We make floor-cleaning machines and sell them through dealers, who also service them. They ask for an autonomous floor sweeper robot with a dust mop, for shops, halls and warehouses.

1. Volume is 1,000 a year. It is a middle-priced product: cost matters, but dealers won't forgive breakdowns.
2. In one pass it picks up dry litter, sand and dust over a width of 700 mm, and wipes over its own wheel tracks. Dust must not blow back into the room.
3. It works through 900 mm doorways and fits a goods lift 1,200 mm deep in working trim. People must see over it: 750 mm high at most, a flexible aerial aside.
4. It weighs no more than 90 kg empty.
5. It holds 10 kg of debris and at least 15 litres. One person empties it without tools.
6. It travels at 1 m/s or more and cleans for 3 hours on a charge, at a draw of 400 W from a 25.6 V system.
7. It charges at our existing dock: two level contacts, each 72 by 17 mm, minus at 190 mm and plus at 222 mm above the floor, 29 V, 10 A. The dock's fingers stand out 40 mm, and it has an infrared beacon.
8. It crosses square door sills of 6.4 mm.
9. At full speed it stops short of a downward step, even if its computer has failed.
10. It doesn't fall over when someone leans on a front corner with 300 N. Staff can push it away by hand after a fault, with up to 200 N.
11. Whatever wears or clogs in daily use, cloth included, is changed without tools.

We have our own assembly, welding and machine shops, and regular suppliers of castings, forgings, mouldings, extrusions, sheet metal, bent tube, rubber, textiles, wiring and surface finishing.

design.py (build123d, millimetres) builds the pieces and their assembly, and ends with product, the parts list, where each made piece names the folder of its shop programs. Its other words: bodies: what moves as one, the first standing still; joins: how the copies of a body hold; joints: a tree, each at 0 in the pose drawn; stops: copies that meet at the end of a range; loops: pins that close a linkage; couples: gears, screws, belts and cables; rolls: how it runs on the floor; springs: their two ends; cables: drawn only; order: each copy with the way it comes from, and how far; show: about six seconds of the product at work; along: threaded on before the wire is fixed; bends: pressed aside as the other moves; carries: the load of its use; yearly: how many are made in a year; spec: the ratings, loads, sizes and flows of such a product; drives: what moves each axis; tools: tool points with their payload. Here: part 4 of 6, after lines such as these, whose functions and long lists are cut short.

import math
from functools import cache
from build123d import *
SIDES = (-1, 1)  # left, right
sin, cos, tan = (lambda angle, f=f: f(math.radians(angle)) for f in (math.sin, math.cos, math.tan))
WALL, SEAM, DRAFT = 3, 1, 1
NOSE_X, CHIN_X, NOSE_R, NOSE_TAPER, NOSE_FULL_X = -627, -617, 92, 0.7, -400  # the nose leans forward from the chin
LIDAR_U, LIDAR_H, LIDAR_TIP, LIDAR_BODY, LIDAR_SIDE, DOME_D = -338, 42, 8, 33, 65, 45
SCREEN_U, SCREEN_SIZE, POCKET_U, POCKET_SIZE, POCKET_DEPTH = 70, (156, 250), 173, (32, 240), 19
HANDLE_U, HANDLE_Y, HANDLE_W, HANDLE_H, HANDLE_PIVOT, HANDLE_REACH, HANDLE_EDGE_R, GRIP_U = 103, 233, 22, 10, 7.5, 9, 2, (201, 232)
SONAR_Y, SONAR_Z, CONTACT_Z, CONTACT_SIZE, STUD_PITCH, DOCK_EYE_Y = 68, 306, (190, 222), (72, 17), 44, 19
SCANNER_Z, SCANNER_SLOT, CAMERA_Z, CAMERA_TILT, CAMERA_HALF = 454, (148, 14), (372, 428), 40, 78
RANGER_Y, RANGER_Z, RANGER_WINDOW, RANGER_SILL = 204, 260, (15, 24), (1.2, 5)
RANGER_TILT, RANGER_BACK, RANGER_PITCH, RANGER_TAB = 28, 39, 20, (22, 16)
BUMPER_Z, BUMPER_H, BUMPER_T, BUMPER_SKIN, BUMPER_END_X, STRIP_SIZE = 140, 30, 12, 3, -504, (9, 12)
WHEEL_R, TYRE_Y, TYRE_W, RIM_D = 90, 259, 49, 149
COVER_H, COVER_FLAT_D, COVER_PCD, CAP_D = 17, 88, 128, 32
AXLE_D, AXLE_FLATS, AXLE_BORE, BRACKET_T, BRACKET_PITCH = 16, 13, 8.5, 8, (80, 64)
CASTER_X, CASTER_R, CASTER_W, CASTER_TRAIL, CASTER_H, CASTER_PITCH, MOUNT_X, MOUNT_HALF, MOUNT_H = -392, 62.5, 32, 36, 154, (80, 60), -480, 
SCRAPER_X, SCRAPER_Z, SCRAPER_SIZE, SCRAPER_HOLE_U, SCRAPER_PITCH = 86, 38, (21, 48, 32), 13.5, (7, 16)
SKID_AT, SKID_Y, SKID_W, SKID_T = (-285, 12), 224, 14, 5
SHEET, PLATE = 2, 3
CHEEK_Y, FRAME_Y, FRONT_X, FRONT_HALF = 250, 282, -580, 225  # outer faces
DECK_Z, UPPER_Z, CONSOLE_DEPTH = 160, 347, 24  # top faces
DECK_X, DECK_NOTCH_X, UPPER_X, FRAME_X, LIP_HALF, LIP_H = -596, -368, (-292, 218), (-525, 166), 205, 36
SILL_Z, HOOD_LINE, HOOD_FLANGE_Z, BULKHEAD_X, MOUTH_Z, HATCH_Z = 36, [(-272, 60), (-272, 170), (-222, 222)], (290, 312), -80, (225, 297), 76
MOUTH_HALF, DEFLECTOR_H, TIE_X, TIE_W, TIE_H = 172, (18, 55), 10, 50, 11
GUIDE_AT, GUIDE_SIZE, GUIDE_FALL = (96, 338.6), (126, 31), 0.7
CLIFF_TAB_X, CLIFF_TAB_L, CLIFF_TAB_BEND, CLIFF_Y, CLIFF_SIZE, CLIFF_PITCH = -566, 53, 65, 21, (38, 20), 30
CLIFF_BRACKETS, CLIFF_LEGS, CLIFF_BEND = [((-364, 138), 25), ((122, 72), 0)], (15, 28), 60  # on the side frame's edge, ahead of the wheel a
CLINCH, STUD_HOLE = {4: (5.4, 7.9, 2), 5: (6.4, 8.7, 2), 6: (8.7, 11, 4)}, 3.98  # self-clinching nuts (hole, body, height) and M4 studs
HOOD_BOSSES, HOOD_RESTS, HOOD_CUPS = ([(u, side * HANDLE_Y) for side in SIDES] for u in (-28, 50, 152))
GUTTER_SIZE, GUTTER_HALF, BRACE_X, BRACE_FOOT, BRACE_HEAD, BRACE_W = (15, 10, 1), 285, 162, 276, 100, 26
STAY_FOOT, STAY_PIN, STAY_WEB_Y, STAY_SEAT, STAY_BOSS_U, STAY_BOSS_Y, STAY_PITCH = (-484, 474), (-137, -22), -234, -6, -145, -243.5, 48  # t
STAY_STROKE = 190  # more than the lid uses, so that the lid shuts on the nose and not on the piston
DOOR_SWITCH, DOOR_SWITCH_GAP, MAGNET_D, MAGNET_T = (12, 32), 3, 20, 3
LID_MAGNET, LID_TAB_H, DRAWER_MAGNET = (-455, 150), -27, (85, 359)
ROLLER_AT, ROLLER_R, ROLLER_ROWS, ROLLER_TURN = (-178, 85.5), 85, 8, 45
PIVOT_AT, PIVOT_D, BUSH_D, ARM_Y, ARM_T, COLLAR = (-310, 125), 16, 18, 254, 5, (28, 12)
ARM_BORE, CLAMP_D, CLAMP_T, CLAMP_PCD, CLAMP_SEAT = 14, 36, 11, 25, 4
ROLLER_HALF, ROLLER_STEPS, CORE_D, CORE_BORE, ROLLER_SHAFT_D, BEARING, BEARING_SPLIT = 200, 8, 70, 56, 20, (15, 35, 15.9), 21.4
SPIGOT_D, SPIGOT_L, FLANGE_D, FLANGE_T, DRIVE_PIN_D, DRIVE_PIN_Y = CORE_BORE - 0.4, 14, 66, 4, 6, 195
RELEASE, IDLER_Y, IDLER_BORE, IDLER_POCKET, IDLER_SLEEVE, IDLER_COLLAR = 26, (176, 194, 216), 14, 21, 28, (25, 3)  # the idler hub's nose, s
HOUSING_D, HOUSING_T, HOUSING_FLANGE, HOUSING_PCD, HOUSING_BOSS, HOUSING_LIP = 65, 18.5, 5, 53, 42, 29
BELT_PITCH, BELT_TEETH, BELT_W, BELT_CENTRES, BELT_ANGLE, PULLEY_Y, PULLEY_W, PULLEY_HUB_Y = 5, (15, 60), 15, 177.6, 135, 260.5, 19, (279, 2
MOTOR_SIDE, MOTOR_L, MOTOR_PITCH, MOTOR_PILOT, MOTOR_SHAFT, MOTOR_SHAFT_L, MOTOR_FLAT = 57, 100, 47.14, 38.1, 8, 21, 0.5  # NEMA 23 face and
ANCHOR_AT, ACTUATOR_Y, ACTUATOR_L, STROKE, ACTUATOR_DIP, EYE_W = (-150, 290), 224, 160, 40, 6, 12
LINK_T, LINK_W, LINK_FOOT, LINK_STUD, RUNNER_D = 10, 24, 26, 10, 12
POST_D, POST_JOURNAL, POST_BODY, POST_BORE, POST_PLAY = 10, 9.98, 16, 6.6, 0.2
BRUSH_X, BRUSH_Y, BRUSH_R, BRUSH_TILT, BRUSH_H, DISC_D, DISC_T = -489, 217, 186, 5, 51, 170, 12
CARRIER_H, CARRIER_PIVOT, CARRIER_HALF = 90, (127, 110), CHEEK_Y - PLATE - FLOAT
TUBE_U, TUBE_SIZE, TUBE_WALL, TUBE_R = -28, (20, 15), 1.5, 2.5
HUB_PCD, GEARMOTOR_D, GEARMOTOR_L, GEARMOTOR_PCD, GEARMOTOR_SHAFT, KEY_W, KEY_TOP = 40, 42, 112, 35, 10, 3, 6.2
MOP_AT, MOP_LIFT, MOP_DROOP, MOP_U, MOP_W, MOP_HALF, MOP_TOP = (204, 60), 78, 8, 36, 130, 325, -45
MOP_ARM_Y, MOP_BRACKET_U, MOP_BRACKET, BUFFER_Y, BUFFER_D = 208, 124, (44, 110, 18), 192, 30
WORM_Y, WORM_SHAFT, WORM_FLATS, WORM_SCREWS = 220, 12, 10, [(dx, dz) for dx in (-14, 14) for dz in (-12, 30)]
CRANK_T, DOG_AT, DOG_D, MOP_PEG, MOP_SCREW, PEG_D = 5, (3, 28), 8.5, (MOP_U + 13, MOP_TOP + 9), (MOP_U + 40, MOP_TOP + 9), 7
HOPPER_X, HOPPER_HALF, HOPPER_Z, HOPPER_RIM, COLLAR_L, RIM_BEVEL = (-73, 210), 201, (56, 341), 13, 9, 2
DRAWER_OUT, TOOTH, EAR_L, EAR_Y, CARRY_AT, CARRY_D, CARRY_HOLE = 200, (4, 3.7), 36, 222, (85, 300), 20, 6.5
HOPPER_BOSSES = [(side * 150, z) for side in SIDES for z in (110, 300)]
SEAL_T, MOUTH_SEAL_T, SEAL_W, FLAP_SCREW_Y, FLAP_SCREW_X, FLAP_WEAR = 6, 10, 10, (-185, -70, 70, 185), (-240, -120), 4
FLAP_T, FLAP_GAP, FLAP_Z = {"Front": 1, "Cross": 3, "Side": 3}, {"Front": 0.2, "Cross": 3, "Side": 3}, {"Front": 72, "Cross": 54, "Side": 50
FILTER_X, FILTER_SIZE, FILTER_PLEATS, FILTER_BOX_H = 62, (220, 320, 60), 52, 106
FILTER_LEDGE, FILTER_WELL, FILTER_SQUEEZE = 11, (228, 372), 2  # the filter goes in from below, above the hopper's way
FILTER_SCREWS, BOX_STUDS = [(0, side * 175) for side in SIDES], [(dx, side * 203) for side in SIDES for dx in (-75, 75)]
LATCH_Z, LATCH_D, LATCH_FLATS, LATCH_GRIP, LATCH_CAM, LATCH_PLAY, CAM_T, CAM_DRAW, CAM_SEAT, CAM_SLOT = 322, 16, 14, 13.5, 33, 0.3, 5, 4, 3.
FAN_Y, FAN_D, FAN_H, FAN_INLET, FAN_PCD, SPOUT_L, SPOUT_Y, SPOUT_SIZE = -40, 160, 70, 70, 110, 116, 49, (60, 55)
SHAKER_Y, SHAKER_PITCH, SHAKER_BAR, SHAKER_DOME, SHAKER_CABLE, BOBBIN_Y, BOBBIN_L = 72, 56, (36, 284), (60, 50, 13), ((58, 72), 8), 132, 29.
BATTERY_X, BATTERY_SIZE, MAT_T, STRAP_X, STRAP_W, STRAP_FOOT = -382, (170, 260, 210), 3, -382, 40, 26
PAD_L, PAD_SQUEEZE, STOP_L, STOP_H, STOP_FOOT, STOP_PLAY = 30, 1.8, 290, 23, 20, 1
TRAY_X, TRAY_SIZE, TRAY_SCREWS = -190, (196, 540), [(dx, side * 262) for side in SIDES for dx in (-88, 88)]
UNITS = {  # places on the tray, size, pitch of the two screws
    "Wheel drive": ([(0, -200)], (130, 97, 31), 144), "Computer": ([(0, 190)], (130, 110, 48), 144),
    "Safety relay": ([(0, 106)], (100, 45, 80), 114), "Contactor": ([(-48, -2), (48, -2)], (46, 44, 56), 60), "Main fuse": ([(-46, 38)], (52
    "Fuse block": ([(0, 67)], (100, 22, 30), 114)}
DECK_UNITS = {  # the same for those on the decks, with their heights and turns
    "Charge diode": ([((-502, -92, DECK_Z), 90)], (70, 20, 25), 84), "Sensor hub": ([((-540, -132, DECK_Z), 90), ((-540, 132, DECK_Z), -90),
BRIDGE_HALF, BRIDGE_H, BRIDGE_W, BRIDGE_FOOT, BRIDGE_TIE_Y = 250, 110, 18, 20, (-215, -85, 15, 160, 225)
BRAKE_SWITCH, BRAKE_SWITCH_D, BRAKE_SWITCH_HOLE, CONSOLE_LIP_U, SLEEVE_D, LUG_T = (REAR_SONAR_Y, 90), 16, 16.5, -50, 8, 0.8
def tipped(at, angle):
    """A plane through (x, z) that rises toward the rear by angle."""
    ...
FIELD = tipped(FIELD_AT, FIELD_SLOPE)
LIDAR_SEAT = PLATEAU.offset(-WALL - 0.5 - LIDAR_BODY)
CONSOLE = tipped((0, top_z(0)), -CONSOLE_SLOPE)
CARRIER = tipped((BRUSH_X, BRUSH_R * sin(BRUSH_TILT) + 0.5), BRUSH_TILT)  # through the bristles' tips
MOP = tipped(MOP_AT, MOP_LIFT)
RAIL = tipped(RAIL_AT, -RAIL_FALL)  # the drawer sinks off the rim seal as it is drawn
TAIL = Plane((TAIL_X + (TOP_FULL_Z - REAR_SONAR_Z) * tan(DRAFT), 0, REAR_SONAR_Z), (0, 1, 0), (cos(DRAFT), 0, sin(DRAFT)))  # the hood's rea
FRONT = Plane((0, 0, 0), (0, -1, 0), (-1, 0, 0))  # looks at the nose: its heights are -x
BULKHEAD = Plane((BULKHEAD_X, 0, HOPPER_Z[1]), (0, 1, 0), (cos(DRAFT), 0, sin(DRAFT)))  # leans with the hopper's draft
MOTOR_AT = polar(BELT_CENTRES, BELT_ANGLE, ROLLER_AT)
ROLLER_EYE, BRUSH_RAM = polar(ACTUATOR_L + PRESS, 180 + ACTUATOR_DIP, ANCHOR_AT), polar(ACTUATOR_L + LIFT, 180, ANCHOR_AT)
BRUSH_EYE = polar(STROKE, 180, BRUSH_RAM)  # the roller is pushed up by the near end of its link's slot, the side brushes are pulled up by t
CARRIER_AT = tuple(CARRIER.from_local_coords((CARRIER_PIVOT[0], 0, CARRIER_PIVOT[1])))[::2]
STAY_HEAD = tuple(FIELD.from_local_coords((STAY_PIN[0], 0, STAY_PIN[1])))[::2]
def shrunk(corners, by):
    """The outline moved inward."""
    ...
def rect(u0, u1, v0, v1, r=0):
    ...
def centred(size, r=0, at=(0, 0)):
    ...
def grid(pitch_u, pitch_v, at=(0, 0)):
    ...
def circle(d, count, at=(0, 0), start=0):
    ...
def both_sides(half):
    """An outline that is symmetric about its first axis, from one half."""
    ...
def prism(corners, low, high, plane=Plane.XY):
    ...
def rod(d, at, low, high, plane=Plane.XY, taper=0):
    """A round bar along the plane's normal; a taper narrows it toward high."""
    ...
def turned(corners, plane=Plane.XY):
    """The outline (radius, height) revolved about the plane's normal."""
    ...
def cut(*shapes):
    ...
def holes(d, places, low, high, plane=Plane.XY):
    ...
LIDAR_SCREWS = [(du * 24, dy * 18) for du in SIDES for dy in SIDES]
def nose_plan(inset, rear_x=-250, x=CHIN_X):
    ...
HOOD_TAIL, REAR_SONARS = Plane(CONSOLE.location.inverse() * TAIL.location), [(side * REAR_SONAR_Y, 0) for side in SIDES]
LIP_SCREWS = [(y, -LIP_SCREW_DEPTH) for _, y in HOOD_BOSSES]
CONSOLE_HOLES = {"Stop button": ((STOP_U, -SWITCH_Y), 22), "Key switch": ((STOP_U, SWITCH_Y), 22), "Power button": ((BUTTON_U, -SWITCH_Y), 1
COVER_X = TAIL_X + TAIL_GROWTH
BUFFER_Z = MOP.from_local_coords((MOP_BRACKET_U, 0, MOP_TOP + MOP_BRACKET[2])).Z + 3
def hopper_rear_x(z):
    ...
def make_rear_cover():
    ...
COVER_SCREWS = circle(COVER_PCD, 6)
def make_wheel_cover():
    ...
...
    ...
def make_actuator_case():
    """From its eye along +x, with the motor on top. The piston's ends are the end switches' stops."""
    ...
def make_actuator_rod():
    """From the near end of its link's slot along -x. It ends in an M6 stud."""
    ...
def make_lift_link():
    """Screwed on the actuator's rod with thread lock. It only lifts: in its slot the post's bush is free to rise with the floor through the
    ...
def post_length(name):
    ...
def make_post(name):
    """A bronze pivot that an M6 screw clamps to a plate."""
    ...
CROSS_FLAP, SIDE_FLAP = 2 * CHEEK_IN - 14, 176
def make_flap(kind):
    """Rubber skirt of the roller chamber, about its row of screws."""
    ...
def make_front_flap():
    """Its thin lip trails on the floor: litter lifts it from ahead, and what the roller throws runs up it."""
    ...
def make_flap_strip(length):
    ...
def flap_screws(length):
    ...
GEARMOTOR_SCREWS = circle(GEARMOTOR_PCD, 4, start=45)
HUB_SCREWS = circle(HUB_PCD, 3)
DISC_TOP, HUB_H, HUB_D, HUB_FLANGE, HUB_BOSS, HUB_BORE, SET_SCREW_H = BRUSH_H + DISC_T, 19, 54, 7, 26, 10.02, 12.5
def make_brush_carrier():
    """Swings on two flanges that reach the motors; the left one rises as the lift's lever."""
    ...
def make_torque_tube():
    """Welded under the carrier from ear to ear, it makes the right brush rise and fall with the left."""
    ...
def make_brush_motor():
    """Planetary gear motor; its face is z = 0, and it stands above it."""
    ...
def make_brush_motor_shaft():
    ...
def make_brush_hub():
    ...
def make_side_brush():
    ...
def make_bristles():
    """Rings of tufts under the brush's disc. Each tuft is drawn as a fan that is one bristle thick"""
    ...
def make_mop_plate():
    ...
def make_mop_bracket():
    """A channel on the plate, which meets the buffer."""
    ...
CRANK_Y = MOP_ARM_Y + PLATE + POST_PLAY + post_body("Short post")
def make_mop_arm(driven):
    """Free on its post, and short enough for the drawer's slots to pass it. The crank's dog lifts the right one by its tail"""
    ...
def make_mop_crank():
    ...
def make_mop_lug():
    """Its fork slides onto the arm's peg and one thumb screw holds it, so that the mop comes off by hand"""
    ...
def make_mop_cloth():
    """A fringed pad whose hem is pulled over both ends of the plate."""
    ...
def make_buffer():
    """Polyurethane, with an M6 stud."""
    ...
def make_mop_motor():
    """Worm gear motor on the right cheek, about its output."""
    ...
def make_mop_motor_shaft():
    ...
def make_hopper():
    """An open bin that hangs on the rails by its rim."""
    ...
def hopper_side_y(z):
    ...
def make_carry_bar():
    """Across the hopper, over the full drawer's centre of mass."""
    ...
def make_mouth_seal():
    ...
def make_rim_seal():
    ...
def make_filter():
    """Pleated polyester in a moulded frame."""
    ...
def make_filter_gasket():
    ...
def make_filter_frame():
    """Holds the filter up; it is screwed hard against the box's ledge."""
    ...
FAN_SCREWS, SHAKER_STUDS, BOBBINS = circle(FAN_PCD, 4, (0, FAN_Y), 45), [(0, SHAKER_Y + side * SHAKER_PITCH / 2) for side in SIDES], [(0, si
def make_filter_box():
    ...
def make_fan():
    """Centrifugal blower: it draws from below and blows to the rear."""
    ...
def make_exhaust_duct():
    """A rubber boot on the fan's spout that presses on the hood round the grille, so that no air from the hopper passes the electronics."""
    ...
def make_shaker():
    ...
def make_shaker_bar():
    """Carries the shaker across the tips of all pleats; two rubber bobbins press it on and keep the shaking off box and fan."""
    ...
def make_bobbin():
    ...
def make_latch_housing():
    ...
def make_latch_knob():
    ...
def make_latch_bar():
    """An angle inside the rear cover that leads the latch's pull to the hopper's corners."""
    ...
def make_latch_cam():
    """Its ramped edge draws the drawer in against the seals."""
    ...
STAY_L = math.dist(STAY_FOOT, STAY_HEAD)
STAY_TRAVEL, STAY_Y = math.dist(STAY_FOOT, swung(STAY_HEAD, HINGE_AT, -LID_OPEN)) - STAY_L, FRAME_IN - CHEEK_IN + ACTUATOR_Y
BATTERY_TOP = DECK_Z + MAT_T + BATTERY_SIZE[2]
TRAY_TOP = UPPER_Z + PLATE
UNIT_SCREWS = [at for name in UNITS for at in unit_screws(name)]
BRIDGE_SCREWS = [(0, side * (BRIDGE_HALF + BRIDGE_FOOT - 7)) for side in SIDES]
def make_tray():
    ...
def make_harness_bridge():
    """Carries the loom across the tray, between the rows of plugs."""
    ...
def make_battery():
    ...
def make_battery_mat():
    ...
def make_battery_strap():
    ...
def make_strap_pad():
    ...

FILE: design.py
def make_lidar():
    top = LIDAR_BODY + WALL + 0.5
    with BuildPart() as lidar:
        add([prism(centred((LIDAR_SIDE, LIDAR_SIDE), 14), 0, LIDAR_BODY), turned([(0, LIDAR_BODY), (DOME_D / 2 + 2, LIDAR_BODY), (DOME_D / 2 + 2, top + 2), (DOME_D / 2, top + 2), (DOME_D / 2, top + 29, DOME_D / 2 - 0.5), (0, top + 29)])])
        cut(*holes(3, LIDAR_SCREWS, 0, 6))
    return lidar.part


def make_screen():
    with BuildPart() as screen:
        add([prism(centred(SCREEN_SIZE, 8), 0, 2), prism(shrunk(centred(SCREEN_SIZE, 8), 6.5), -17, 0)])
        cut(prism(centred((136, 217)), 1.8, 2))  # active area
    return screen.part


def sensor(size, depth, screws, snout=None):
    """A box that stands on z = 0, with M3 holes in its back."""
    with BuildPart() as box:
        add(prism(centred(size, 3), 0, depth))
        if snout:
            add(prism(centred(snout[0], 2), depth, snout[1]))
        cut(*holes(3, screws, 0, 6))
    return box.part


def make_scanner():
    return sensor((140, 20), 26, [(y, 0) for y, _ in SCANNER_SCREWS], ((SCANNER_SLOT[0] - 10, SCANNER_SLOT[1] - 2), 33))


def make_depth_camera():
    return sensor((90, 21), 16, [(y, 1) for y, _ in CAMERA_SCREWS])


def make_ranger():
    return sensor((20, 30), 18, [(0, dz * RANGER_PITCH / 2) for dz in SIDES], ((RANGER_WINDOW[0] - 2, RANGER_WINDOW[1] - 2), 29))


def make_cliff_sensor():
    with BuildPart() as box:
        add([prism(centred(CLIFF_SIZE, 3), 0, 3), prism(centred((22, CLIFF_SIZE[1]), 3), 0, 16), prism(centred((16, 10), 2), 16, 18)])
        cut(*holes(3.4, CLIFF_SCREWS, 0, 3))
    return box.part


def panel_unit(d, behind, head):
    """A threaded barrel for a panel hole; head is its outline (radius, height) above the panel."""
    return turned([(0, -behind), (d / 2, -behind), (d / 2, 0), *head, (0, head[-1][1])])


def make_stop_button():
    return panel_unit(22, 45, [(14, 0), (14, 3), (10, 3), (10, 6), (15.5, 6), (15.5, 14, 4)])


def make_key_switch():
    with BuildPart() as switch:
        add(panel_unit(22, 40, [(21, 0), (21, 1.5), (14, 2.5)]))
        cut(prism(centred((2, 9)), -4, 3))
    return switch.part


def make_brake_switch():
    return panel_unit(BRAKE_SWITCH_D, 30, [(10, 0), (10, 1), (8.5, 2)]) - prism(centred((2, 7)), -4, 3)


def make_power_button():
    return panel_unit(16, 30, [(10, 0), (10, 1), (8.5, 2), (7, 2), (7, 1.2), (6.5, 1.2), (6.5, 2.2)])


def make_antenna():
    return panel_unit(8, 14, [(6, 0), (6, 3), (4.2, 4), (3.6, 300, 3)])


def make_sonar():
    return panel_unit(18, 28, [(13.5, 0), (13.5, 1.5), (12.5, 1.5), (9, 0.6), (9, 2)])


def make_front_camera():
    return panel_unit(12, 24, [(7.5, 0), (7.5, 1), (5, 1), (4, 0.4)])


def make_dock_eye():
    return turned([(0, 0), (2.9, 0), (2.9, 1), (2.5, 1), (2.5, 8.6, 2.4), (0, 8.6)])


def make_contact():
    with BuildPart() as contact:
        with BuildSketch():
            SlotOverall(*CONTACT_SIZE)
            with GridLocations(STUD_PITCH, 0, 2, 1):
                Circle(STUD_HOLE / 2, mode=Mode.SUBTRACT)
        extrude(amount=SHEET)
    return contact.part


def make_ring_lug():
    return ring(8, 4.3, LUG_T) + prism(rect(3, 9, -2, 2), 0, LUG_T) + rod(5, (9, 0), 0, 9)


def make_switch_strip():
    """It runs round both corners, and switches after 2 mm."""
    thickness, height = STRIP_SIZE
    return (prism(nose_plan(-thickness), BUMPER_Z - height / 2, BUMPER_Z + height / 2) - prism(nose_plan(0, -200), 0, 200)) & prism(rect(-700, BUMPER_END_X, -400, 400), 0, 200)


# ---- Standard parts

SCREW_HEADS = {"ISO4762": lambda d: ({3: 5.5, 4: 7, 5: 8.5, 6: 10, 8: 13}[d], d), "ISO7380": lambda d: ({3: 5.7, 4: 7.6, 5: 9.5, 6: 10.5}[d], 0.55 * d), "TAPPING": lambda d: (8, 3.5), "thumb": lambda d: (16, 10)}


@cache
def make_screw(standard):
    kind, size = standard.split()[0], standard.split()[-1]
    d, length = (float(v) for v in size.lstrip("M").split("x"))
    (across, height), r = SCREW_HEADS[kind](d), d / 2
    point = [(0.4, -length), (r, 0.8 * d - length)] if kind == "TAPPING" else [(0.78 * r, -length), (r, 0.12 * d - length)]
    crown = {"ISO7380": [(0.15 * height), 0.42 * across / 2], "TAPPING": [0.55 * height, 2.6]}.get(kind, [0.9 * height, 0.45 * across])
    with BuildPart() as screw:
        add(turned([(0, -length), *point, (r, 0), (across / 2, 0), (across / 2, crown[0]), (crown[1] + 0.1 * d, height), (0, height)]))
        cut(prism(circle(0.7 * d, 6), 0.45 * height, height))
    return screw.part


def make_grooved_pin(d, length):
    """Its raised grooves bite into the hole; it is drawn plain"""
    r = d / 2
    return turned(both_sides([(0, length / 2), (r - 0.5, length / 2), (r, length / 2 - 0.5)]))


def make_set_screw(d, length):
    return turned([(0, -length), (0.39 * d, -length), (d / 2, 0.6 - length), (d / 2, 0), (0.26 * d, 0), (0.26 * d, -2.3), (0, -2.3)])


@cache
def make_nut(d, across, height):
    return prism(circle(across / cos(30), 6), 0, height) - rod(d, (0, 0), 0, height)


@cache
def make_lock_nut(d):
    across, hexagon, height = {4: (7, 3.2, 5), 6: (10, 5.2, 7)}[d]
    return make_nut(d, across, hexagon) + turned([(d / 2, hexagon), (0.47 * across, hexagon), (0.4 * across, height), (d / 2, height)])


@cache
def make_clinch_nut(d):
    hole, body, height = CLINCH[d]
    return turned([(d / 2, -0.9), (hole / 2, -0.9), (hole / 2, 0), (body / 2, 0), (body / 2, height), (d / 2, height)])


# ---- Where each copy stands

def on(plane, places, height=0, flip=False):
    """Places on a plane, with z along its normal or against it."""
    return [plane.location * Location((*at, height), (180 * flip, 0, 0)) for at in places]


def outward(side, at=(0, 0), y=0, inward=False):
    """At (x, z) on one side of the robot, with z pointing out of it, or into it."""
    way = -side if inward else side
    return Plane((at[0], side * y, at[1]), (-way, 0, 0), (0, way, 0)).location


def pairs(places, y, inward=False, sides=SIDES):
    return [outward(side, at, y, inward) for side in sides for at in places]


def strut(y, foot, head):
    """Places at both eyes, with x from the foot to the head."""
    way = Vector(head[0] - foot[0], 0, head[1] - foot[1])
    return [Plane((x, y, z), way, (0, 1, 0)).location for x, z in (foot, head)]


def raised(places, height, flip=False):
    return [place * Location((0, 0, height), (180 * flip, 0, 0)) for place in places]


def spread(places, pattern, height=0, flip=False):
    return [spot for place in places for spot in on(Plane(place), pattern, height, flip)]


HERE, XY = [Location()], Plane.XY
PANEL_FACE = FRONT.offset(-CHIN_X)
TRAY, FILTER_BOX = Plane((TRAY_X, 0, TRAY_TOP)), Plane((FILTER_X, 0, UPPER_Z))
LIDAR = Plane(FIELD.location * LIDAR_SEAT.location)
WHEELS, BRUSHES = pairs([(0, WHEEL_R)], 0), on(CARRIER, [(0, side * BRUSH_Y) for side in SIDES])
ACTUATORS, STAY = [strut(-ACTUATOR_Y, ANCHOR_AT, BRUSH_RAM), strut(ACTUATOR_Y, ANCHOR_AT, ROLLER_EYE)], strut(-STAY_Y, STAY_FOOT, STAY_HEAD)
ROLLER, IDLER = outward(1, ROLLER_AT) * Rot(0, 0, ROLLER_TURN), outward(-1, ROLLER_AT)
CLAMPS = pairs([PIVOT_AT], ARM_OUT)
LATCH = on(Plane.YZ, [(0, LATCH_Z)], COVER_X)
MAGNETS = on(Plane.YZ, [DRAWER_MAGNET], COVER_X - WALL - MAGNET_T) + on(FIELD, [LID_MAGNET], -WALL - MAGNET_T)
SWITCH_TABS = on(Plane.YZ, [DRAWER_MAGNET], SWITCH_TAB_X) + on(FIELD, [LID_MAGNET], LID_TAB_H)
FILTER_SEAT = FILTER_BOX.offset(FILTER_LEDGE)
COPY = dict(zip(SIDES, "12"))
TIES = {  # where cables are tied down: the kind of tie, the copy that it is stuck on, and its seat, whose x runs along the cables
    **{f"{job} {side}": (kind, f"{wall}-{COPY[side]}", Plane((x, side * y, z), way, (0, facing * side, 0))) for side in SIDES for job, kind, wall, x, y, z, way, facing in (
        ("hub", "Cable tie", "Cheek", CABLE_HOLES[0][0], CHEEK_IN, 240, (0, 0, 1), -1), ("lift", "Cable tie", "Side frame", -318, FRAME_IN, 385, (0, 0, 1), -1),
        ("post", "Loom tie", "Side frame", -318, FRAME_IN, 450, (1, 0, 0), -1), ("sill", "Cable tie", "Side frame", -470, FRAME_IN, 262, (1, 0, 0), -1),
        ("front cliff", "Cable tie", "Side frame", -382, FRAME_Y, 222, (0, 0, 1), 1), ("rear cliff", "Cable tie", "Side frame", 134, FRAME_Y, 270, (0, 0, 1), 1),
        ("middle", "Loom tie", "Side frame", -27, FRAME_IN, 440, (1, 0, 0), -1))},
    **{f"nose {side}": ("Loom tie", "Front frame-1", Plane((FRAME_X[0] + 12, side * (FRAME_IN - SHEET), 400), (1, 0, 0), (0, -side, 0))) for side in SIDES},
    **{f"brow {side}": ("Loom tie", "Front frame-1", Plane((FRONT_X + SHEET, side * 128, 396), (0, 1, 0), (1, 0, 0))) for side in SIDES},
    **{f"brace {side}": ("Cable tie", "Console brace-1", Plane((BRACE_X + SHEET, side * 197, 434), (0, 1, 0), (1, 0, 0))) for side in SIDES},
    **{f"console {side}": ("Loom tie", "Console frame-1", Plane(CONSOLE.from_local_coords((30, side * 138, -CONSOLE_DEPTH - PLATE)), CONSOLE.x_dir, -CONSOLE.z_dir)) for side in SIDES},
    **{f"deck {side}": ("Cable tie", "Upper deck-1", Plane((-78, side * 100, UPPER_Z), (0, 1, 0), (0, 0, 1))) for side in SIDES},
    **{f"bridge {k}": ("Loom tie", "Harness bridge-1", Plane(TRAY.from_local_coords((0, y, BRIDGE_H + SHEET)), (0, 1, 0), (0, 0, 1))) for k, y in enumerate(BRIDGE_TIE_Y)},
    "power": ("Loom tie", "Harness bridge-1", Plane(TRAY.from_local_coords((0, BRIDGE_TIE_Y[1], BRIDGE_H)), (0, 1, 0), (0, 0, -1))),
    "mop": ("Cable tie", "Cheek-2", Plane((181, CHEEK_IN, 235), (0, 0, 1), (0, -1, 0))), "roller": ("Cable tie", "Upper deck-1", Plane((UPPER_X[0], 165, UPPER_Z - 14), (0, 0, 1), (-1, 0, 0))),
    **{job: ("Cable tie", "Lid-1", Plane(FIELD.from_local_coords((u, y, -WALL)), FIELD.x_dir, -FIELD.z_dir)) for job, u, y in (("lidar", -205, 8), ("hinge", -50, 50))}}
FRONT_FLAP, REAR_FLAP = on(FRONT, [(0, FLAP_Z["Front"])], -HOOD_LINE[0][0]), on(BULKHEAD, [(0, FLAP_Z["Cross"] - HOPPER_Z[1])])
CROSS_STRIPS = raised(FRONT_FLAP, FLAP_T["Front"]) + raised(REAR_FLAP, FLAP_T["Cross"])
RAILS = [RAIL.location * Rot(0, 0, turn) for turn in (180, 0)]
DEFLECTORS = [HOOD_SLOPE.location * Plane((u0, side * y0, 0), (u1 - u0, side * (y1 - y0), 0), (0, 0, 1)).location for side in SIDES for (u0, y0), (u1, y1) in [DEFLECTOR_ENDS]]
BRACKETS = [outward(side, at, FRAME_Y) * Rot(0, 0, -side * lean) for side in SIDES for at, lean in CLIFF_BRACKETS]
CLIFF_SENSORS = [Pos(0, side * CLIFF_Y, DECK_Z) * CLIFF_TAB.location for side in SIDES] + [place * CLIFF_SEAT.location for place in BRACKETS]
CARRY_ENDS = pairs([CARRY_AT], hopper_side_y(CARRY_AT[1] + 9))
SHAKER_SEAT = FILTER_BOX.offset(FILTER_BOX_H - WALL - BOBBIN_L)
BRAKE_KEY = on(TAIL, [BRAKE_SWITCH])
COLLARS = pairs([PIVOT_AT], CHEEK_Y - 6.7, True)
SIDE_FLAPS = pairs([(sum(FLAP_SCREW_X) / 2, FLAP_Z["Side"])], CHEEK_IN, inward=True)
POST_PLACES = {"Anchor post": pairs([ANCHOR_AT], CHEEK_IN, True) + [outward(-1, STAY_FOOT, FRAME_IN, True), outward(-1, STAY_HEAD, -STAY_WEB_Y)],
               "Brush post": [outward(-1, BRUSH_EYE, CARRIER_HALF - PLATE, True)], "Roller post": [outward(1, ROLLER_EYE, ARM_Y, True)],
               "Mop post": [outward(-1, MOP_AT, CHEEK_IN, True)], "Short post": [outward(-1, CARRIER_AT, CHEEK_IN, True), outward(1, MOP_AT, CRANK_Y, True)], "Carrier bush": [outward(1, CARRIER_AT, CHEEK_IN, True)]}
POST_ENDS = {name: raised(places, post_length(name)) for name, places in POST_PLACES.items()}
SHAFT_ENDS = [outward(-1, ROLLER_AT, IDLER_ENDS[0], True), outward(-1, ROLLER_AT, ARM_OUT + BEARING[2]), outward(1, ROLLER_AT, PULLEY_HUB_Y[1])]
UNIT_PLACES = {name: on(TRAY, places) for name, (places, _, _) in UNITS.items()} | {name: [Location(at, (0, 0, turn)) for at, turn in places] for name, (places, _, _) in DECK_UNITS.items()}
LIP = Plane(CONSOLE.location * Plane.YZ.offset(CONSOLE_LIP_U).location)
WASHER_T = 1.6
POST_SCREWS = {"Anchor post": "ISO4762 M6x40", "Brush post": "ISO4762 M6x35", "Roller post": "ISO4762 M6x50", "Mop post": "ISO7380 M6x50", "Short post": "ISO7380 M6x20"}
NUTS = [  # self-clinching nuts: the sheet that holds them, size, places
    *((f"Cheek-{k + 1}", 4, pairs(SIDE_FLAP_SCREWS, CHEEK_Y, sides=[side])) for k, side in enumerate(SIDES)),
    ("Roller hood-1", 4, on(Plane.YZ, FRONT_FLAP_SCREWS, HOOD_LINE[0][0] + SHEET)), ("Bulkhead-1", 4, on(BULKHEAD, REAR_FLAP_SCREWS, -SHEET, True)),
    ("Upper deck-1", 4, on(TRAY, TRAY_SCREWS, -PLATE - SHEET, True)), ("Tray-1", 4, on(TRAY, UNIT_SCREWS + BRIDGE_SCREWS, -PLATE, True)),
    ("Upper deck-1", 4, on(XY, deck_screws(UPPER_Z), UPPER_Z - SHEET, True)), ("Front deck-1", 4, on(XY, deck_screws(DECK_Z), DECK_Z - PLATE, True)),
    ("Console frame-1", 4, on(CONSOLE, HOOD_CUPS, -CONSOLE_DEPTH - PLATE, True) + on(LIP, LIP_SCREWS, PLATE)),
    ("Front deck-1", 5, on(XY, STRAP_SCREWS, DECK_Z - PLATE, True)), ("Console frame-1", 5, on(CONSOLE, HINGE_SCREWS, -CONSOLE_DEPTH - PLATE, True)),
    *((f"Mop lug-{k + 1}", 5, [MOP.location * place for place in pairs([MOP_SCREW], MOP_ARM_Y - PLATE, True, [side])]) for k, side in enumerate(SIDES)),
    ("Cheek-1", 6, pairs([ANCHOR_AT, MOP_AT], CHEEK_Y, sides=[-1])), ("Cheek-2", 6, [outward(1, ANCHOR_AT, CHEEK_Y)]), ("Side frame-1", 6, [outward(-1, STAY_FOOT, FRAME_Y)]),
    ("Caster mount-1", 6, on(Plane((CASTER_X, 0, CASTER_H + PLATE)), CASTER_SCREWS)), ("Drive arm-1", 6, [outward(1, ROLLER_EYE, ARM_OUT)]),
    ("Stay bracket-1", 6, [outward(-1, STAY_HEAD, -STAY_WEB_Y - PLATE, True)])]
CONSOLE_PLACES = {name: on(CONSOLE, [at]) for name, (at, _) in CONSOLE_HOLES.items()}
SONARS, FRONT_CAMERA = on(PANEL_FACE, [(side * SONAR_Y, SONAR_Z) for side in SIDES]) + on(TAIL, REAR_SONARS), on(PANEL_FACE, [(0, SONAR_Z)])
STUDS = [(side * STUD_PITCH / 2, z) for z in CONTACT_Z for side in SIDES]  # the first and the last carry a lug
BUFFERS = on(Plane.YZ, [(side * BUFFER_Y, BUFFER_Z) for side in SIDES], COVER_X)
BODY, DARK, FRAME, ZINC, BLACK = "#9aa5b4 plastic", "#535e6b plastic", "black paint", "zinc steel", "black plastic"
STEEL, ALUMINIUM = "mild steel S235", "aluminium 6061-T6"


def made(maker, places, material, finish):
    return {"maker": maker, "places": places, "material": material, "finish": finish}


def bought(maker, places, name, **facts):
    return {"maker": maker, "places": places, "bought": name, **facts}


def thread(d, start, end, male=False, pitch=None, plane=XY):
    return {"male": male, "d": d, "pitch": pitch or {3: 0.5, 4: 0.7, 5: 0.8, 6: 1, 8: 1.25}[d], "from": list(plane.from_local_coords(start)), "to": list(plane.from_local_coords(end))}


def tapped(d, places, start, end, plane=XY):
    return [thread(d, (*at, start), (*at, end), plane=plane) for at in places]


def screws(standard, places):
    return bought(lambda: make_screw(standard), places, standard)


def thumb_screws(d, length, places):
    return bought(lambda: make_screw(f"thumb M{d}x{length}"), places, f"knurled thumb screw M{d} x {length} with nylon patch", material="steel", finish=ZINC, grams=10 + length // 5, threads=[thread(d, (0, 0, 0), (0, 0, -length), True)])


def set_screws(d, length, places):
    return bought(lambda: make_set_screw(d, length), places, f"ISO4026 M{d}x{length}")


def grooved_pins(d, length, places):
    return bought(lambda: make_grooved_pin(d, length), places, f"grooved pin ISO 8740 {d} x {length}", material="stainless steel", finish="stainless steel", grams=round(0.0062 * d * d * length, 1))


def studs(length, places):
    return bought(lambda: rod(4, (0, 0), 0, length), places, f"STUD M4x{length}")


def washers(places):
    return bought(lambda: ring(18, 6.4, WASHER_T), places, "washer ISO 7093 M6", material="steel", finish=ZINC, grams=2.8)


def lock_nuts(d, places):
    return bought(lambda: make_lock_nut(d), places, f"ISO10511 M{d}")


def small_washers(places):
    return bought(lambda: ring(9, 4.3, 0.8), places, "ISO7089 M4")


def panel_nuts(d, places, behind=WALL):
    return bought(lambda: make_nut(d, d + 5, 3), raised(places, -behind - 3), f"panel nut M{d} x 1", material="brass", finish="nickel", grams=d / 4, threads=[thread(d, (0, 0, 0), (0, 0, 3), pitch=1)])


def barrel(d, length=14):
    return [thread(d, (0, 0, 0), (0, 0, -length), True, 1)]


HUB_MOTOR = "hub servo motor 180 mm, 24 V 200 W, 7 N m, with PU tyre, 1024-line encoder and spring brake 8 N m"
ROLLER_MOTOR = "brushless motor NEMA 23, 24 V 200 W, 0.64 N m at 3000 rpm, shaft 8 x 21 with a flat, with Hall encoder and CAN driver"
BRUSH_MOTOR = "planetary gear motor 42 mm, 24 V 30 W, 50:1, 2.5 N m at 72 rpm, with keyed shaft and suppression capacitors"
ACTUATOR = "lead screw linear actuator 24 V 12 W, 200 N, 40 mm stroke, self-locking, with M6 rod end, end switches and Hall encoder"
ROLLER_BEARING = "double-row angular contact ball bearing 3202-2RS, 15 x 35 x 15.9"
MOP_MOTOR = "worm gear motor 24 V 15 W, 5 N m, self-locking, with end switches, encoder and suppression capacitors"
CASTER, HINGE = "swivel castor 125 mm, 100 kg", "concealed hinge"
GAS_SPRING, QUARTER_TURN = f"gas spring 18/8, 50 N, {STAY_L + STAY_TRAVEL:.0f} mm extended, {STAY_STROKE} mm stroke, with 10 mm eyes", "quarter-turn latch 16 mm with wing knob and detent"
FILTER = "pleated polyester panel filter 320 x 220 x 60, 1.2 m2, with foam gasket"
SIDE_BRUSH = "side brush 370 mm, nylon bristles in a PP disc"
SHELL_SCREW, SHORT_SCREW = "TAPPING 4.2x16", "TAPPING 4.2x13"

PIECES = {
    # frame
    "Cheek": made(make_cheek, [Pos(0, -CHEEK_IN), Pos(0, CHEEK_Y)], STEEL, FRAME),
    "Side frame": made(make_side_frame, [Pos(0, -FRAME_IN), Pos(0, FRAME_Y)], STEEL, FRAME),
    "Front deck": made(make_front_deck, [Pos(0, 0, DECK_Z)], STEEL, FRAME),
    "Upper deck": made(make_upper_deck, [Pos(0, 0, UPPER_Z)], STEEL, FRAME),
    "Roller hood": made(make_roller_hood, HERE, STEEL, FRAME),
    "Bulkhead": made(make_bulkhead, [BULKHEAD.location], STEEL, FRAME),
    "Front frame": made(make_front_frame, HERE, STEEL, FRAME),
    "Console frame": made(make_console_frame, on(CONSOLE, [(0, 0)], -CONSOLE_DEPTH), STEEL, FRAME),
    "Console brace": made(make_console_brace, [Pos(BRACE_X, 0)], STEEL, FRAME),
    "Handle lug": made(make_handle_lug, on(CONSOLE, [(HANDLE_U, side * HANDLE_Y) for side in SIDES], HANDLE_PIVOT), STEEL, FRAME),
    "Handle pad": made(make_handle_pad, on(CONSOLE, [(HANDLE_U, side * HANDLE_Y) for side in SIDES]), STEEL, FRAME),
    "Cross tie": made(make_cross_tie, [Pos(TIE_X, 0, SILL_Z)], STEEL, FRAME),
    "Battery stop": made(make_battery_stop, [Location((BATTERY_X + end * (BATTERY_SIZE[0] / 2 + STOP_PLAY), 0, DECK_Z), (0, 0, 90 - 90 * end)) for end in SIDES], STEEL, FRAME),
    **{f"M{d} clinch nut": bought(lambda d=d: make_clinch_nut(d), [place for _, size, places in NUTS if size == d for place in places], f"CLINCH M{d}") for d in CLINCH},
    "Hopper rail": made(make_hopper_rail, RAILS, STEEL, FRAME),
    "Drawer guide": made(make_drawer_guide, on(tipped(GUIDE_AT, -GUIDE_FALL), [(0, side * (CHEEK_IN - GUIDE_SIZE[1] / 2)) for side in SIDES]), STEEL, FRAME),
    "Deflector": made(make_deflector, DEFLECTORS, STEEL, FRAME),
    "Cliff bracket": made(make_cliff_bracket, BRACKETS, STEEL, FRAME),
    "Caster mount": made(make_caster_mount, [Pos(CASTER_X, 0, DECK_Z - PLATE)], STEEL, FRAME),
    "Tip skid": made(make_tip_skid, [Pos(0, side * SKID_Y) for side in SIDES], STEEL, FRAME),
    # wheels
    "Wheel bracket": made(make_wheel_bracket, raised(WHEELS, CHEEK_Y), STEEL, ZINC),
    "Hub motor stator": bought(make_hub_stator, WHEELS, HUB_MOTOR, material="steel", finish="steel", grams=1900, threads=[thread(AXLE_D, (0, 0, AXLE_END_Y), (0, 0, CHEEK_Y + 1), True, 1.5)]),
    "Hub motor rotor": bought(make_hub_rotor, WHEELS, HUB_MOTOR, material="aluminium", finish="aluminium", grams=1250, threads=tapped(3, COVER_SCREWS, TYRE_Y + TYRE_W - 1, TYRE_Y + TYRE_W - 9)),
    "Tyre": bought(make_tyre, WHEELS, HUB_MOTOR, material="polyurethane", finish="#c8681e rubber", grams=430),
    "Axle nut, thread lock": bought(lambda: make_nut(AXLE_D, 24, 8), raised(WHEELS, CHEEK_Y - 8), "ISO4035 M16x1.5"),
    "Wheel lock washer": bought(lambda: ring(13, 8.4, 1), pairs(WHEEL_SCREWS, CHEEK_IN, True), "serrated safety washer M8", material="spring steel", finish="blackened steel", grams=0.6),
    "Wheel screw": screws("ISO4762 M8x12", pairs(WHEEL_SCREWS, CHEEK_IN - 1, True)),
    "Wheel cover": made(make_wheel_cover, raised(WHEELS, TYRE_Y + TYRE_W - 1), "ABS", "#a9b4c0 plastic"),
    "Wheel cover screw, nylon patch": {**screws("ISO7380 M3x10", spread(WHEELS, COVER_SCREWS, TYRE_Y + TYRE_W + 3)), "finish": ZINC},

    "Scraper": made(make_scraper, [Pos(SCRAPER_X, side * (CHEEK_Y + SCRAPER_SIZE[1] / 2), SCRAPER_Z) for side in SIDES], STEEL, ZINC),
    "Scraper screw, thread lock": screws("ISO7380 M3x6", pairs(SCRAPER_SCREWS, CHEEK_Y + SHEET)),
    "Hub cap": made(make_hub_cap, raised(WHEELS, TYRE_Y + TYRE_W - 1.5 + COVER_H), "aluminium 5052-H32", "aluminium"),
    "Caster plate": bought(make_caster_plate, [Pos(CASTER_X, 0)], CASTER, material="steel", finish=ZINC, grams=260),
    "Caster fork": bought(make_caster_fork, [Pos(CASTER_X, 0)], CASTER, material="steel", finish=ZINC, grams=340),
    "Caster wheel": bought(make_caster_wheel, [outward(-1, (CASTER_X + CASTER_TRAIL, CASTER_R))], CASTER, material="polyurethane", finish="dark grey rubber", grams=360),
    "Caster screw, thread lock": screws("ISO7380 M6x10", on(Plane((CASTER_X, 0, CASTER_H)), CASTER_SCREWS, -3, True)),
    # roller
    "Pivot bush": bought(make_pivot_bush, pairs([PIVOT_AT], CHEEK_Y), "flanged plain bush 16 x 18 x 8", material="bronze", finish="bronze", grams=6),
    "Cross shaft": made(make_cross_shaft, [outward(-1, PIVOT_AT)], "stainless steel 303", "stainless steel"),
    "Collar": bought(make_collar, COLLARS, "set collar DIN 705 A, 16 mm", material="steel", finish=ZINC, grams=37, threads=tapped(6, [(0, COLLAR[1] / 2)], COLLAR[0] / 2, PIVOT_D / 2 - 1, Plane.XZ)),
    "Collar set screw, thread lock": set_screws(6, 8, [place * Location((0, -SHAFT_D / 2 - 8, COLLAR[1] / 2), (90, 0, 0)) for place in COLLARS]),
    "Idler arm": made(make_idler_arm, [Pos(0, -ARM_Y)], STEEL, ZINC),
    "Drive arm": made(make_drive_arm, [Pos(0, ARM_OUT)], STEEL, ZINC),
    "Arm clamp": bought(make_arm_clamp, CLAMPS, "slit clamp collar 14 x 36 x 11 with two mounting holes", material="steel", finish="blackened steel", grams=65, threads=tapped(4, [(CLAMP_PCD / 2, CLAMP_T / 2)], -0.75, -12, Plane.XZ)),
    "Clamp screw, thread lock": screws("ISO4762 M4x12", [place * Location((CLAMP_PCD / 2, -CLAMP_SEAT, CLAMP_T / 2), (90, 0, 0)) for place in CLAMPS]),
    "Arm screw, thread lock": screws("ISO4762 M4x16", spread(CLAMPS, CLAMP_SCREWS, CLAMP_T)),
    "Roller shaft": made(make_roller_shaft, [ROLLER], "stainless steel 303", "stainless steel"),
    "Drive hub": made(make_drive_hub, [ROLLER], "acetal (POM)", BLACK),
    "Drive pin": grooved_pins(DRIVE_PIN_D, CORE_D, [ROLLER * Location((0, 0, DRIVE_PIN_Y), (90, 0, 0))]),
    "Idler shaft": made(make_idler_shaft, [IDLER], "stainless steel 303", "stainless steel"),
    "Idler hub": made(make_idler_hub, [IDLER], "acetal (POM)", BLACK),
    "Idler spring": made(make_idler_spring, raised([IDLER], IDLER_Y[1]), "stainless steel 304", "stainless steel"),
    "Roller brush": bought(make_roller_brush, [ROLLER], "roller brush 170 x 400, nylon bristles on a hollow PP core", material="nylon", finish="#d8d48a plastic", grams=950),
    "Bearing 2RS inner ring": bought(lambda: make_bearing_ring(BEARING[0]), pairs([ROLLER_AT], ARM_OUT), ROLLER_BEARING, material="steel", finish="steel", grams=20),
    "Bearing 2RS outer ring": bought(lambda: make_bearing_ring(BEARING[1]), pairs([ROLLER_AT], ARM_OUT), ROLLER_BEARING, material="steel", finish="steel", grams=46),
    "Bearing housing": made(make_bearing_housing, pairs([ROLLER_AT], ARM_OUT), ALUMINIUM, "aluminium"),
    "Housing screw, thread lock": screws("ISO4762 M5x10", spread(pairs([ROLLER_AT], ARM_OUT), HOUSING_SCREWS, HOUSING_FLANGE)),
    "Roller motor": bought(make_roller_motor, [outward(1, MOTOR_AT, ARM_Y)], ROLLER_MOTOR, material="aluminium", finish="black paint", grams=1000, threads=tapped(5, grid(MOTOR_PITCH, MOTOR_PITCH), 0, -10)),
    "Roller motor shaft": bought(make_roller_motor_shaft, [outward(1, MOTOR_AT, ARM_Y)], ROLLER_MOTOR, material="steel", finish="steel", grams=300),
    "Motor screw, thread lock": screws("ISO4762 M5x12", pairs(MOTOR_SCREWS, ARM_OUT, sides=[1])),
    "Motor pulley": bought(make_motor_pulley, [outward(1, MOTOR_AT, PULLEY_Y)], "timing pulley HTD 5M, 15 teeth, 8 mm D bore", material="aluminium", finish="aluminium", grams=20,
                           threads=tapped(4, [(0, PULLEY_W / 2)], -pitch_r(BELT_TEETH[0]), MOTOR_FLAT - MOTOR_SHAFT / 2, Plane.XZ)),
    "Roller pulley": bought(make_roller_pulley, raised([ROLLER], PULLEY_Y), "timing pulley HTD 5M, 60 teeth, offset web, 15 mm D bore", material="aluminium", finish="aluminium", grams=200),
    "Belt": bought(make_belt, HERE, "toothed belt HTD 550-5M-15", material="rubber", finish="black rubber", grams=30),
    "Pulley screw, thread lock": set_screws(4, 5, [outward(1, MOTOR_AT, PULLEY_Y) * Location((0, MOTOR_SHAFT / 2 - MOTOR_FLAT + 5, PULLEY_W / 2), (-90, 0, 0))]),
    "Roller washer": washers(SHAFT_ENDS),
    "Roller screw, thread lock": screws("ISO7380 M6x12", raised(SHAFT_ENDS, WASHER_T)),
    "Front flap": made(make_front_flap, FRONT_FLAP, "rubber NR", "black rubber"),
    "Cross flap": made(lambda: make_flap("Cross"), REAR_FLAP, "rubber NR", "black rubber"),
    "Cross strip": made(lambda: make_flap_strip(CROSS_FLAP), CROSS_STRIPS, STEEL, ZINC),
    "Side flap": made(lambda: make_flap("Side"), SIDE_FLAPS, "rubber NR", "black rubber"),
    "Side strip": made(lambda: make_flap_strip(SIDE_FLAP), raised(SIDE_FLAPS, FLAP_T["Side"]), STEEL, ZINC),
    "Front flap screw, nylon patch": screws("ISO7380 M4x8", spread(CROSS_STRIPS[:1], flap_screws(CROSS_FLAP), SHEET)),
    "Flap screw, nylon patch": screws("ISO7380 M4x10", spread(CROSS_STRIPS[1:], flap_screws(CROSS_FLAP), SHEET) + spread(SIDE_FLAPS, flap_screws(SIDE_FLAP), FLAP_T["Side"] + SHEET)),
    # lifts
    "Actuator case": bought(make_actuator_case, [case for case, _ in ACTUATORS], ACTUATOR, material="aluminium", finish="aluminium", grams=480),
    "Actuator rod": bought(make_actuator_rod, [ram for _, ram in ACTUATORS], ACTUATOR, material="stainless steel", finish="stainless steel", grams=90, threads=[thread(6, (-LINK_FOOT, 0, 0), (LINK_STUD - LINK_FOOT, 0, 0), True)]),
    "Lift link": made(make_lift_link, [ram for _, ram in ACTUATORS], STEEL, ZINC),
    "Link bush": bought(lambda: ring(RUNNER_D, POST_D + 0.05, LINK_T), [outward(side, eye, ACTUATOR_Y - LINK_T / 2) for side, eye in zip(SIDES, (BRUSH_EYE, ROLLER_EYE))],
                        "dry-running plain bush 10 x 12 x 10", material="acetal (POM)", finish=BLACK, grams=0.5),
    **{name: made(lambda name=name: make_post(name), places, "phosphor bronze", "bronze") for name, places in POST_PLACES.items()},
    **{f"{name} washer": washers(ends) for name, ends in POST_ENDS.items()},
    **{f"{name} screw, thread lock": screws(standard, raised(POST_ENDS[name], WASHER_T)) for name, standard in POST_SCREWS.items()},
    "Carrier bush screw": screws("ISO7380 M6x25", raised(POST_ENDS["Carrier bush"], WASHER_T)),
    "Brush post nut": bought(lambda: make_nut(6, 10, 5.2), [outward(-1, BRUSH_EYE, CARRIER_HALF)], "ISO4032 M6"),
    "Carrier nut": lock_nuts(6, pairs([CARRIER_AT], CHEEK_Y)),
    # side brushes
    "Brush carrier": made(make_brush_carrier, [CARRIER.location], STEEL, FRAME),
    "Torque tube": made(make_torque_tube, on(CARRIER, [(TUBE_U, 0)], CARRIER_H - TUBE_SIZE[1] / 2), STEEL, FRAME),
    "Brush motor": bought(make_brush_motor, raised(BRUSHES, CARRIER_H + PLATE), BRUSH_MOTOR, material="steel", finish=ZINC, grams=560, threads=tapped(4, GEARMOTOR_SCREWS, 0, 8)),
    "Brush motor shaft": bought(make_brush_motor_shaft, raised(BRUSHES, CARRIER_H + PLATE), BRUSH_MOTOR, material="steel", finish="steel", grams=45),
    "Brush motor screw, thread lock": screws("ISO7380 M4x8", spread(BRUSHES, GEARMOTOR_SCREWS, CARRIER_H, True)),
    "Brush hub": made(make_brush_hub, raised(BRUSHES, DISC_TOP), ALUMINIUM, "aluminium"),
    "Hub set screw, thread lock": set_screws(5, 6, [place * Location((KEY_TOP + 6, 0, DISC_TOP + SET_SCREW_H), (0, 90, 0)) for place in BRUSHES]),
    "Side brush": bought(make_side_brush, BRUSHES, SIDE_BRUSH, material="PP", finish=BLACK, grams=250),
    "Bristles": bought(make_bristles, BRUSHES, SIDE_BRUSH, material="nylon", finish=BLACK, grams=270, flexible=True),
    "Side brush screw, nylon patch": thumb_screws(5, 20, spread(BRUSHES, HUB_SCREWS, BRUSH_H, True)),
    # mop
    "Mop motor": bought(make_mop_motor, [Pos(MOP_AT[0], 0, MOP_AT[1])], MOP_MOTOR, material="zinc", finish=ZINC, grams=340, threads=tapped(4, WORM_SCREWS, -CHEEK_IN, 8 - CHEEK_IN, Plane.XZ)),
    "Mop motor shaft": bought(make_mop_motor_shaft, [MOP.location], MOP_MOTOR, material="steel", finish="steel", grams=50, threads=tapped(6, [(0, 0)], -MOP_ARM_Y - 0.2, -MOP_ARM_Y - 14, Plane.XZ)),
    "Mop motor screw, thread lock": screws("ISO7380 M4x10", pairs(WORM_PLACES, CHEEK_Y, sides=[1])),
    "Left mop arm": made(lambda: make_mop_arm(False), on(MOP, [(0, -MOP_ARM_Y)]), STEEL, FRAME),
    "Right mop arm": made(lambda: make_mop_arm(True), on(MOP, [(0, MOP_ARM_Y + PLATE)]), STEEL, FRAME),
    "Mop crank": made(make_mop_crank, on(MOP, [(0, CRANK_Y + CRANK_T)]), STEEL, ZINC),
    "Dog screw, thread lock": screws("ISO4762 M5x5", [MOP.location * outward(1, DOG_AT, CRANK_Y, True)]),
    "Peg screw, thread lock": screws("ISO4762 M4x5", [MOP.location * place for place in pairs([MOP_PEG], MOP_ARM_Y, True)]),
    "Mop plate": made(make_mop_plate, [MOP.location], STEEL, FRAME),
    "Mop bracket": made(make_mop_bracket, on(MOP, [(MOP_BRACKET_U, side * (MOP_ARM_Y - MOP_BRACKET[1] / 2)) for side in SIDES], MOP_TOP), STEEL, FRAME),
    "Mop lug": made(make_mop_lug, on(MOP, [(0, PLATE - MOP_ARM_Y), (0, MOP_ARM_Y)]), STEEL, FRAME),
    "Mop screw, nylon patch": thumb_screws(5, 10, [MOP.location * place for place in pairs([MOP_SCREW], MOP_ARM_Y + PLATE)]),
    "Mop cloth": bought(make_mop_cloth, [MOP.location], "microfibre dust mop cloth 660 x 150 with elastic end pockets", material="fabric", finish="#1840c8 fabric", grams=180),
    # hopper, filter and fan
    "Hopper": made(make_hopper, HERE, "PP", "dark grey plastic"),
    "Carry bar": made(make_carry_bar, [outward(-1, CARRY_AT)], ALUMINIUM, "aluminium"),
    "Carry bar washer": washers(CARRY_ENDS),
    "Carry bar screw, nylon patch": screws("ISO7380 M6x16", raised(CARRY_ENDS, WASHER_T)),
    "Rear cover": made(make_rear_cover, HERE, "ABS", DARK),
    "Rear cover screw": screws(SHELL_SCREW, [on(Plane.YZ, [(y, z)], hopper_rear_x(z) - WALL - 0.05, True)[0] for y, z in HOPPER_BOSSES]),
    "Magnet": bought(lambda: rod(MAGNET_D, (0, 0), 0, MAGNET_T), MAGNETS, "MAGNET 20x3"),
    "Latch housing": bought(make_latch_housing, LATCH, QUARTER_TURN, material="zinc", finish="black paint", grams=14, threads=barrel(LATCH_D, 13)),
    "Latch knob": bought(make_latch_knob, LATCH, QUARTER_TURN, material="zinc", finish="black paint", grams=36, threads=tapped(4, [(0, 0)], -LATCH_GRIP - CAM_SEAT, 2.5 - LATCH_GRIP)),
    "Latch bar": made(make_latch_bar, LATCH, STEEL, ZINC),
    "Latch nut": panel_nuts(LATCH_D, LATCH, WALL + SHEET),
    "Latch cam": bought(make_latch_cam, LATCH, "ramped cam for a quarter-turn latch, 33 long, 4 mm draw", material="steel", finish=ZINC, grams=22),
    "Latch screw, thread lock": screws("ISO7380 M4x6", raised(LATCH, -LATCH_GRIP - CAM_T, True)),
    "Buffer": bought(make_buffer, BUFFERS, "polyurethane buffer 30 x 16, M6 stud", material="rubber", finish="#cfd0a0 rubber", grams=18, threads=[thread(6, (0, 0, 0), (0, 0, -10), True)]),
    "Buffer nut": lock_nuts(6, raised(BUFFERS, -WALL, True)),
    "Mouth seal": made(make_mouth_seal, [BULKHEAD.location], "foam", "black foam"),
    "Rim seal": made(make_rim_seal, [Pos(0, 0, UPPER_Z - SHEET - SEAL_T)], "foam", "black foam"),
    "Filter": bought(make_filter, [FILTER_SEAT.location], FILTER, material="polyester", finish="white plastic", grams=640),
    "Filter gasket": bought(make_filter_gasket, on(FILTER_SEAT, [(0, 0)], FILTER_SIZE[2]), FILTER, material="foam", finish="black foam", grams=8),
    "Filter frame": made(make_filter_frame, [FILTER_SEAT.location], "aluminium 5052-H32", "aluminium"),
    "Filter screw": thumb_screws(5, 10, on(FILTER_SEAT, FILTER_SCREWS, -PLATE, True)),
    "Filter box": made(make_filter_box, [FILTER_BOX.location], "PP", BLACK),
    "Filter insert": bought(lambda: turned(rect(2.5, 3, -8, 0)), on(FILTER_SEAT, FILTER_SCREWS, 0, True), "INSERT M5x8"),
    "Box stud": studs(12, on(FILTER_BOX, BOX_STUDS, -SHEET)),
    "Box washer": small_washers(on(FILTER_BOX, BOX_STUDS, WALL)),
    "Box nut": lock_nuts(4, on(FILTER_BOX, BOX_STUDS, WALL + 0.8)),
    "Fan": bought(make_fan, on(FILTER_BOX, [(0, FAN_Y)], FILTER_BOX_H), "brushless centrifugal fan 24 V 120 W with CAN driver and threaded inserts", material="PA6-GF30", finish=BLACK, grams=950, threads=tapped(4, circle(FAN_PCD, 4, start=45), 0, 8)),
    "Exhaust duct": made(make_exhaust_duct, HERE, "rubber EPDM", "black rubber"),
    "Shaker bar": made(make_shaker_bar, [SHAKER_SEAT.offset(-PLATE).location], "aluminium 5052-H32", "aluminium"),
    "Shaker stud": studs(12, on(SHAKER_SEAT, SHAKER_STUDS, -PLATE)),
    "Bobbin stud": studs(8, on(SHAKER_SEAT, BOBBINS, -PLATE)),
    "Shaker": bought(make_shaker, on(SHAKER_SEAT, [(0, SHAKER_Y)]), "sealed vibration motor 24 V 15 W with suppression capacitors", material="aluminium", finish="aluminium", grams=220),
    "Shaker nut": lock_nuts(4, on(SHAKER_SEAT, SHAKER_STUDS, 3)),
    "Bobbin": bought(make_bobbin, on(SHAKER_SEAT, BOBBINS), "rubber bobbin mount 15 x 30, 40 Shore A, two M4 inserts", material="rubber", finish="black rubber", grams=9,
                     threads=tapped(4, [(0, 0)], 0, 6) + tapped(4, [(0, 0)], BOBBIN_L, BOBBIN_L - 6)),
    "Bobbin washer": small_washers(on(FILTER_BOX, BOBBINS, FILTER_BOX_H)),
    "Bobbin screw, nylon patch": screws("ISO7380 M4x8", on(FILTER_BOX, BOBBINS, FILTER_BOX_H + 0.8)),
    "Fan washer": small_washers(on(FILTER_BOX, FAN_SCREWS, FILTER_BOX_H - WALL, True)),
    "Fan screw, nylon patch": screws("ISO7380 M4x10", on(FILTER_BOX, FAN_SCREWS, FILTER_BOX_H - WALL - 0.8, True)),
    # electrics
    "Battery mat": made(make_battery_mat, [Pos(BATTERY_X, 0, DECK_Z)], "rubber NR", "black rubber"),
    "Battery": bought(make_battery, [Pos(BATTERY_X, 0, DECK_Z + MAT_T)], "LiFePO4 battery 25.6 V 50 Ah with BMS protection, thermistor, charge port, and a CAN port for charge, current and temperature", material="ABS", finish="#24467a plastic", grams=10000),
    "Battery strap": made(make_battery_strap, [Pos(STRAP_X, 0, DECK_Z)], STEEL, ZINC),
    "Strap pad": made(make_strap_pad, on(XY, [(STRAP_X, side * (BATTERY_SIZE[1] - PAD_L - 4) / 2) for side in SIDES], BATTERY_TOP - PAD_SQUEEZE / 2), "foam", "black foam"),  # like the seals, drawn at its free thickness
    "Strap screw, nylon patch": screws("ISO7380 M5x8", on(XY, STRAP_SCREWS, DECK_Z + SHEET)),
    "Tray": made(make_tray, [Pos(TRAY_X, 0, UPPER_Z)], "aluminium 5052-H32", "aluminium"),
    "Tray screw": screws("ISO7380 M4x8", on(TRAY, TRAY_SCREWS)),
    "Harness bridge": made(make_harness_bridge, [TRAY.location], STEEL, ZINC),
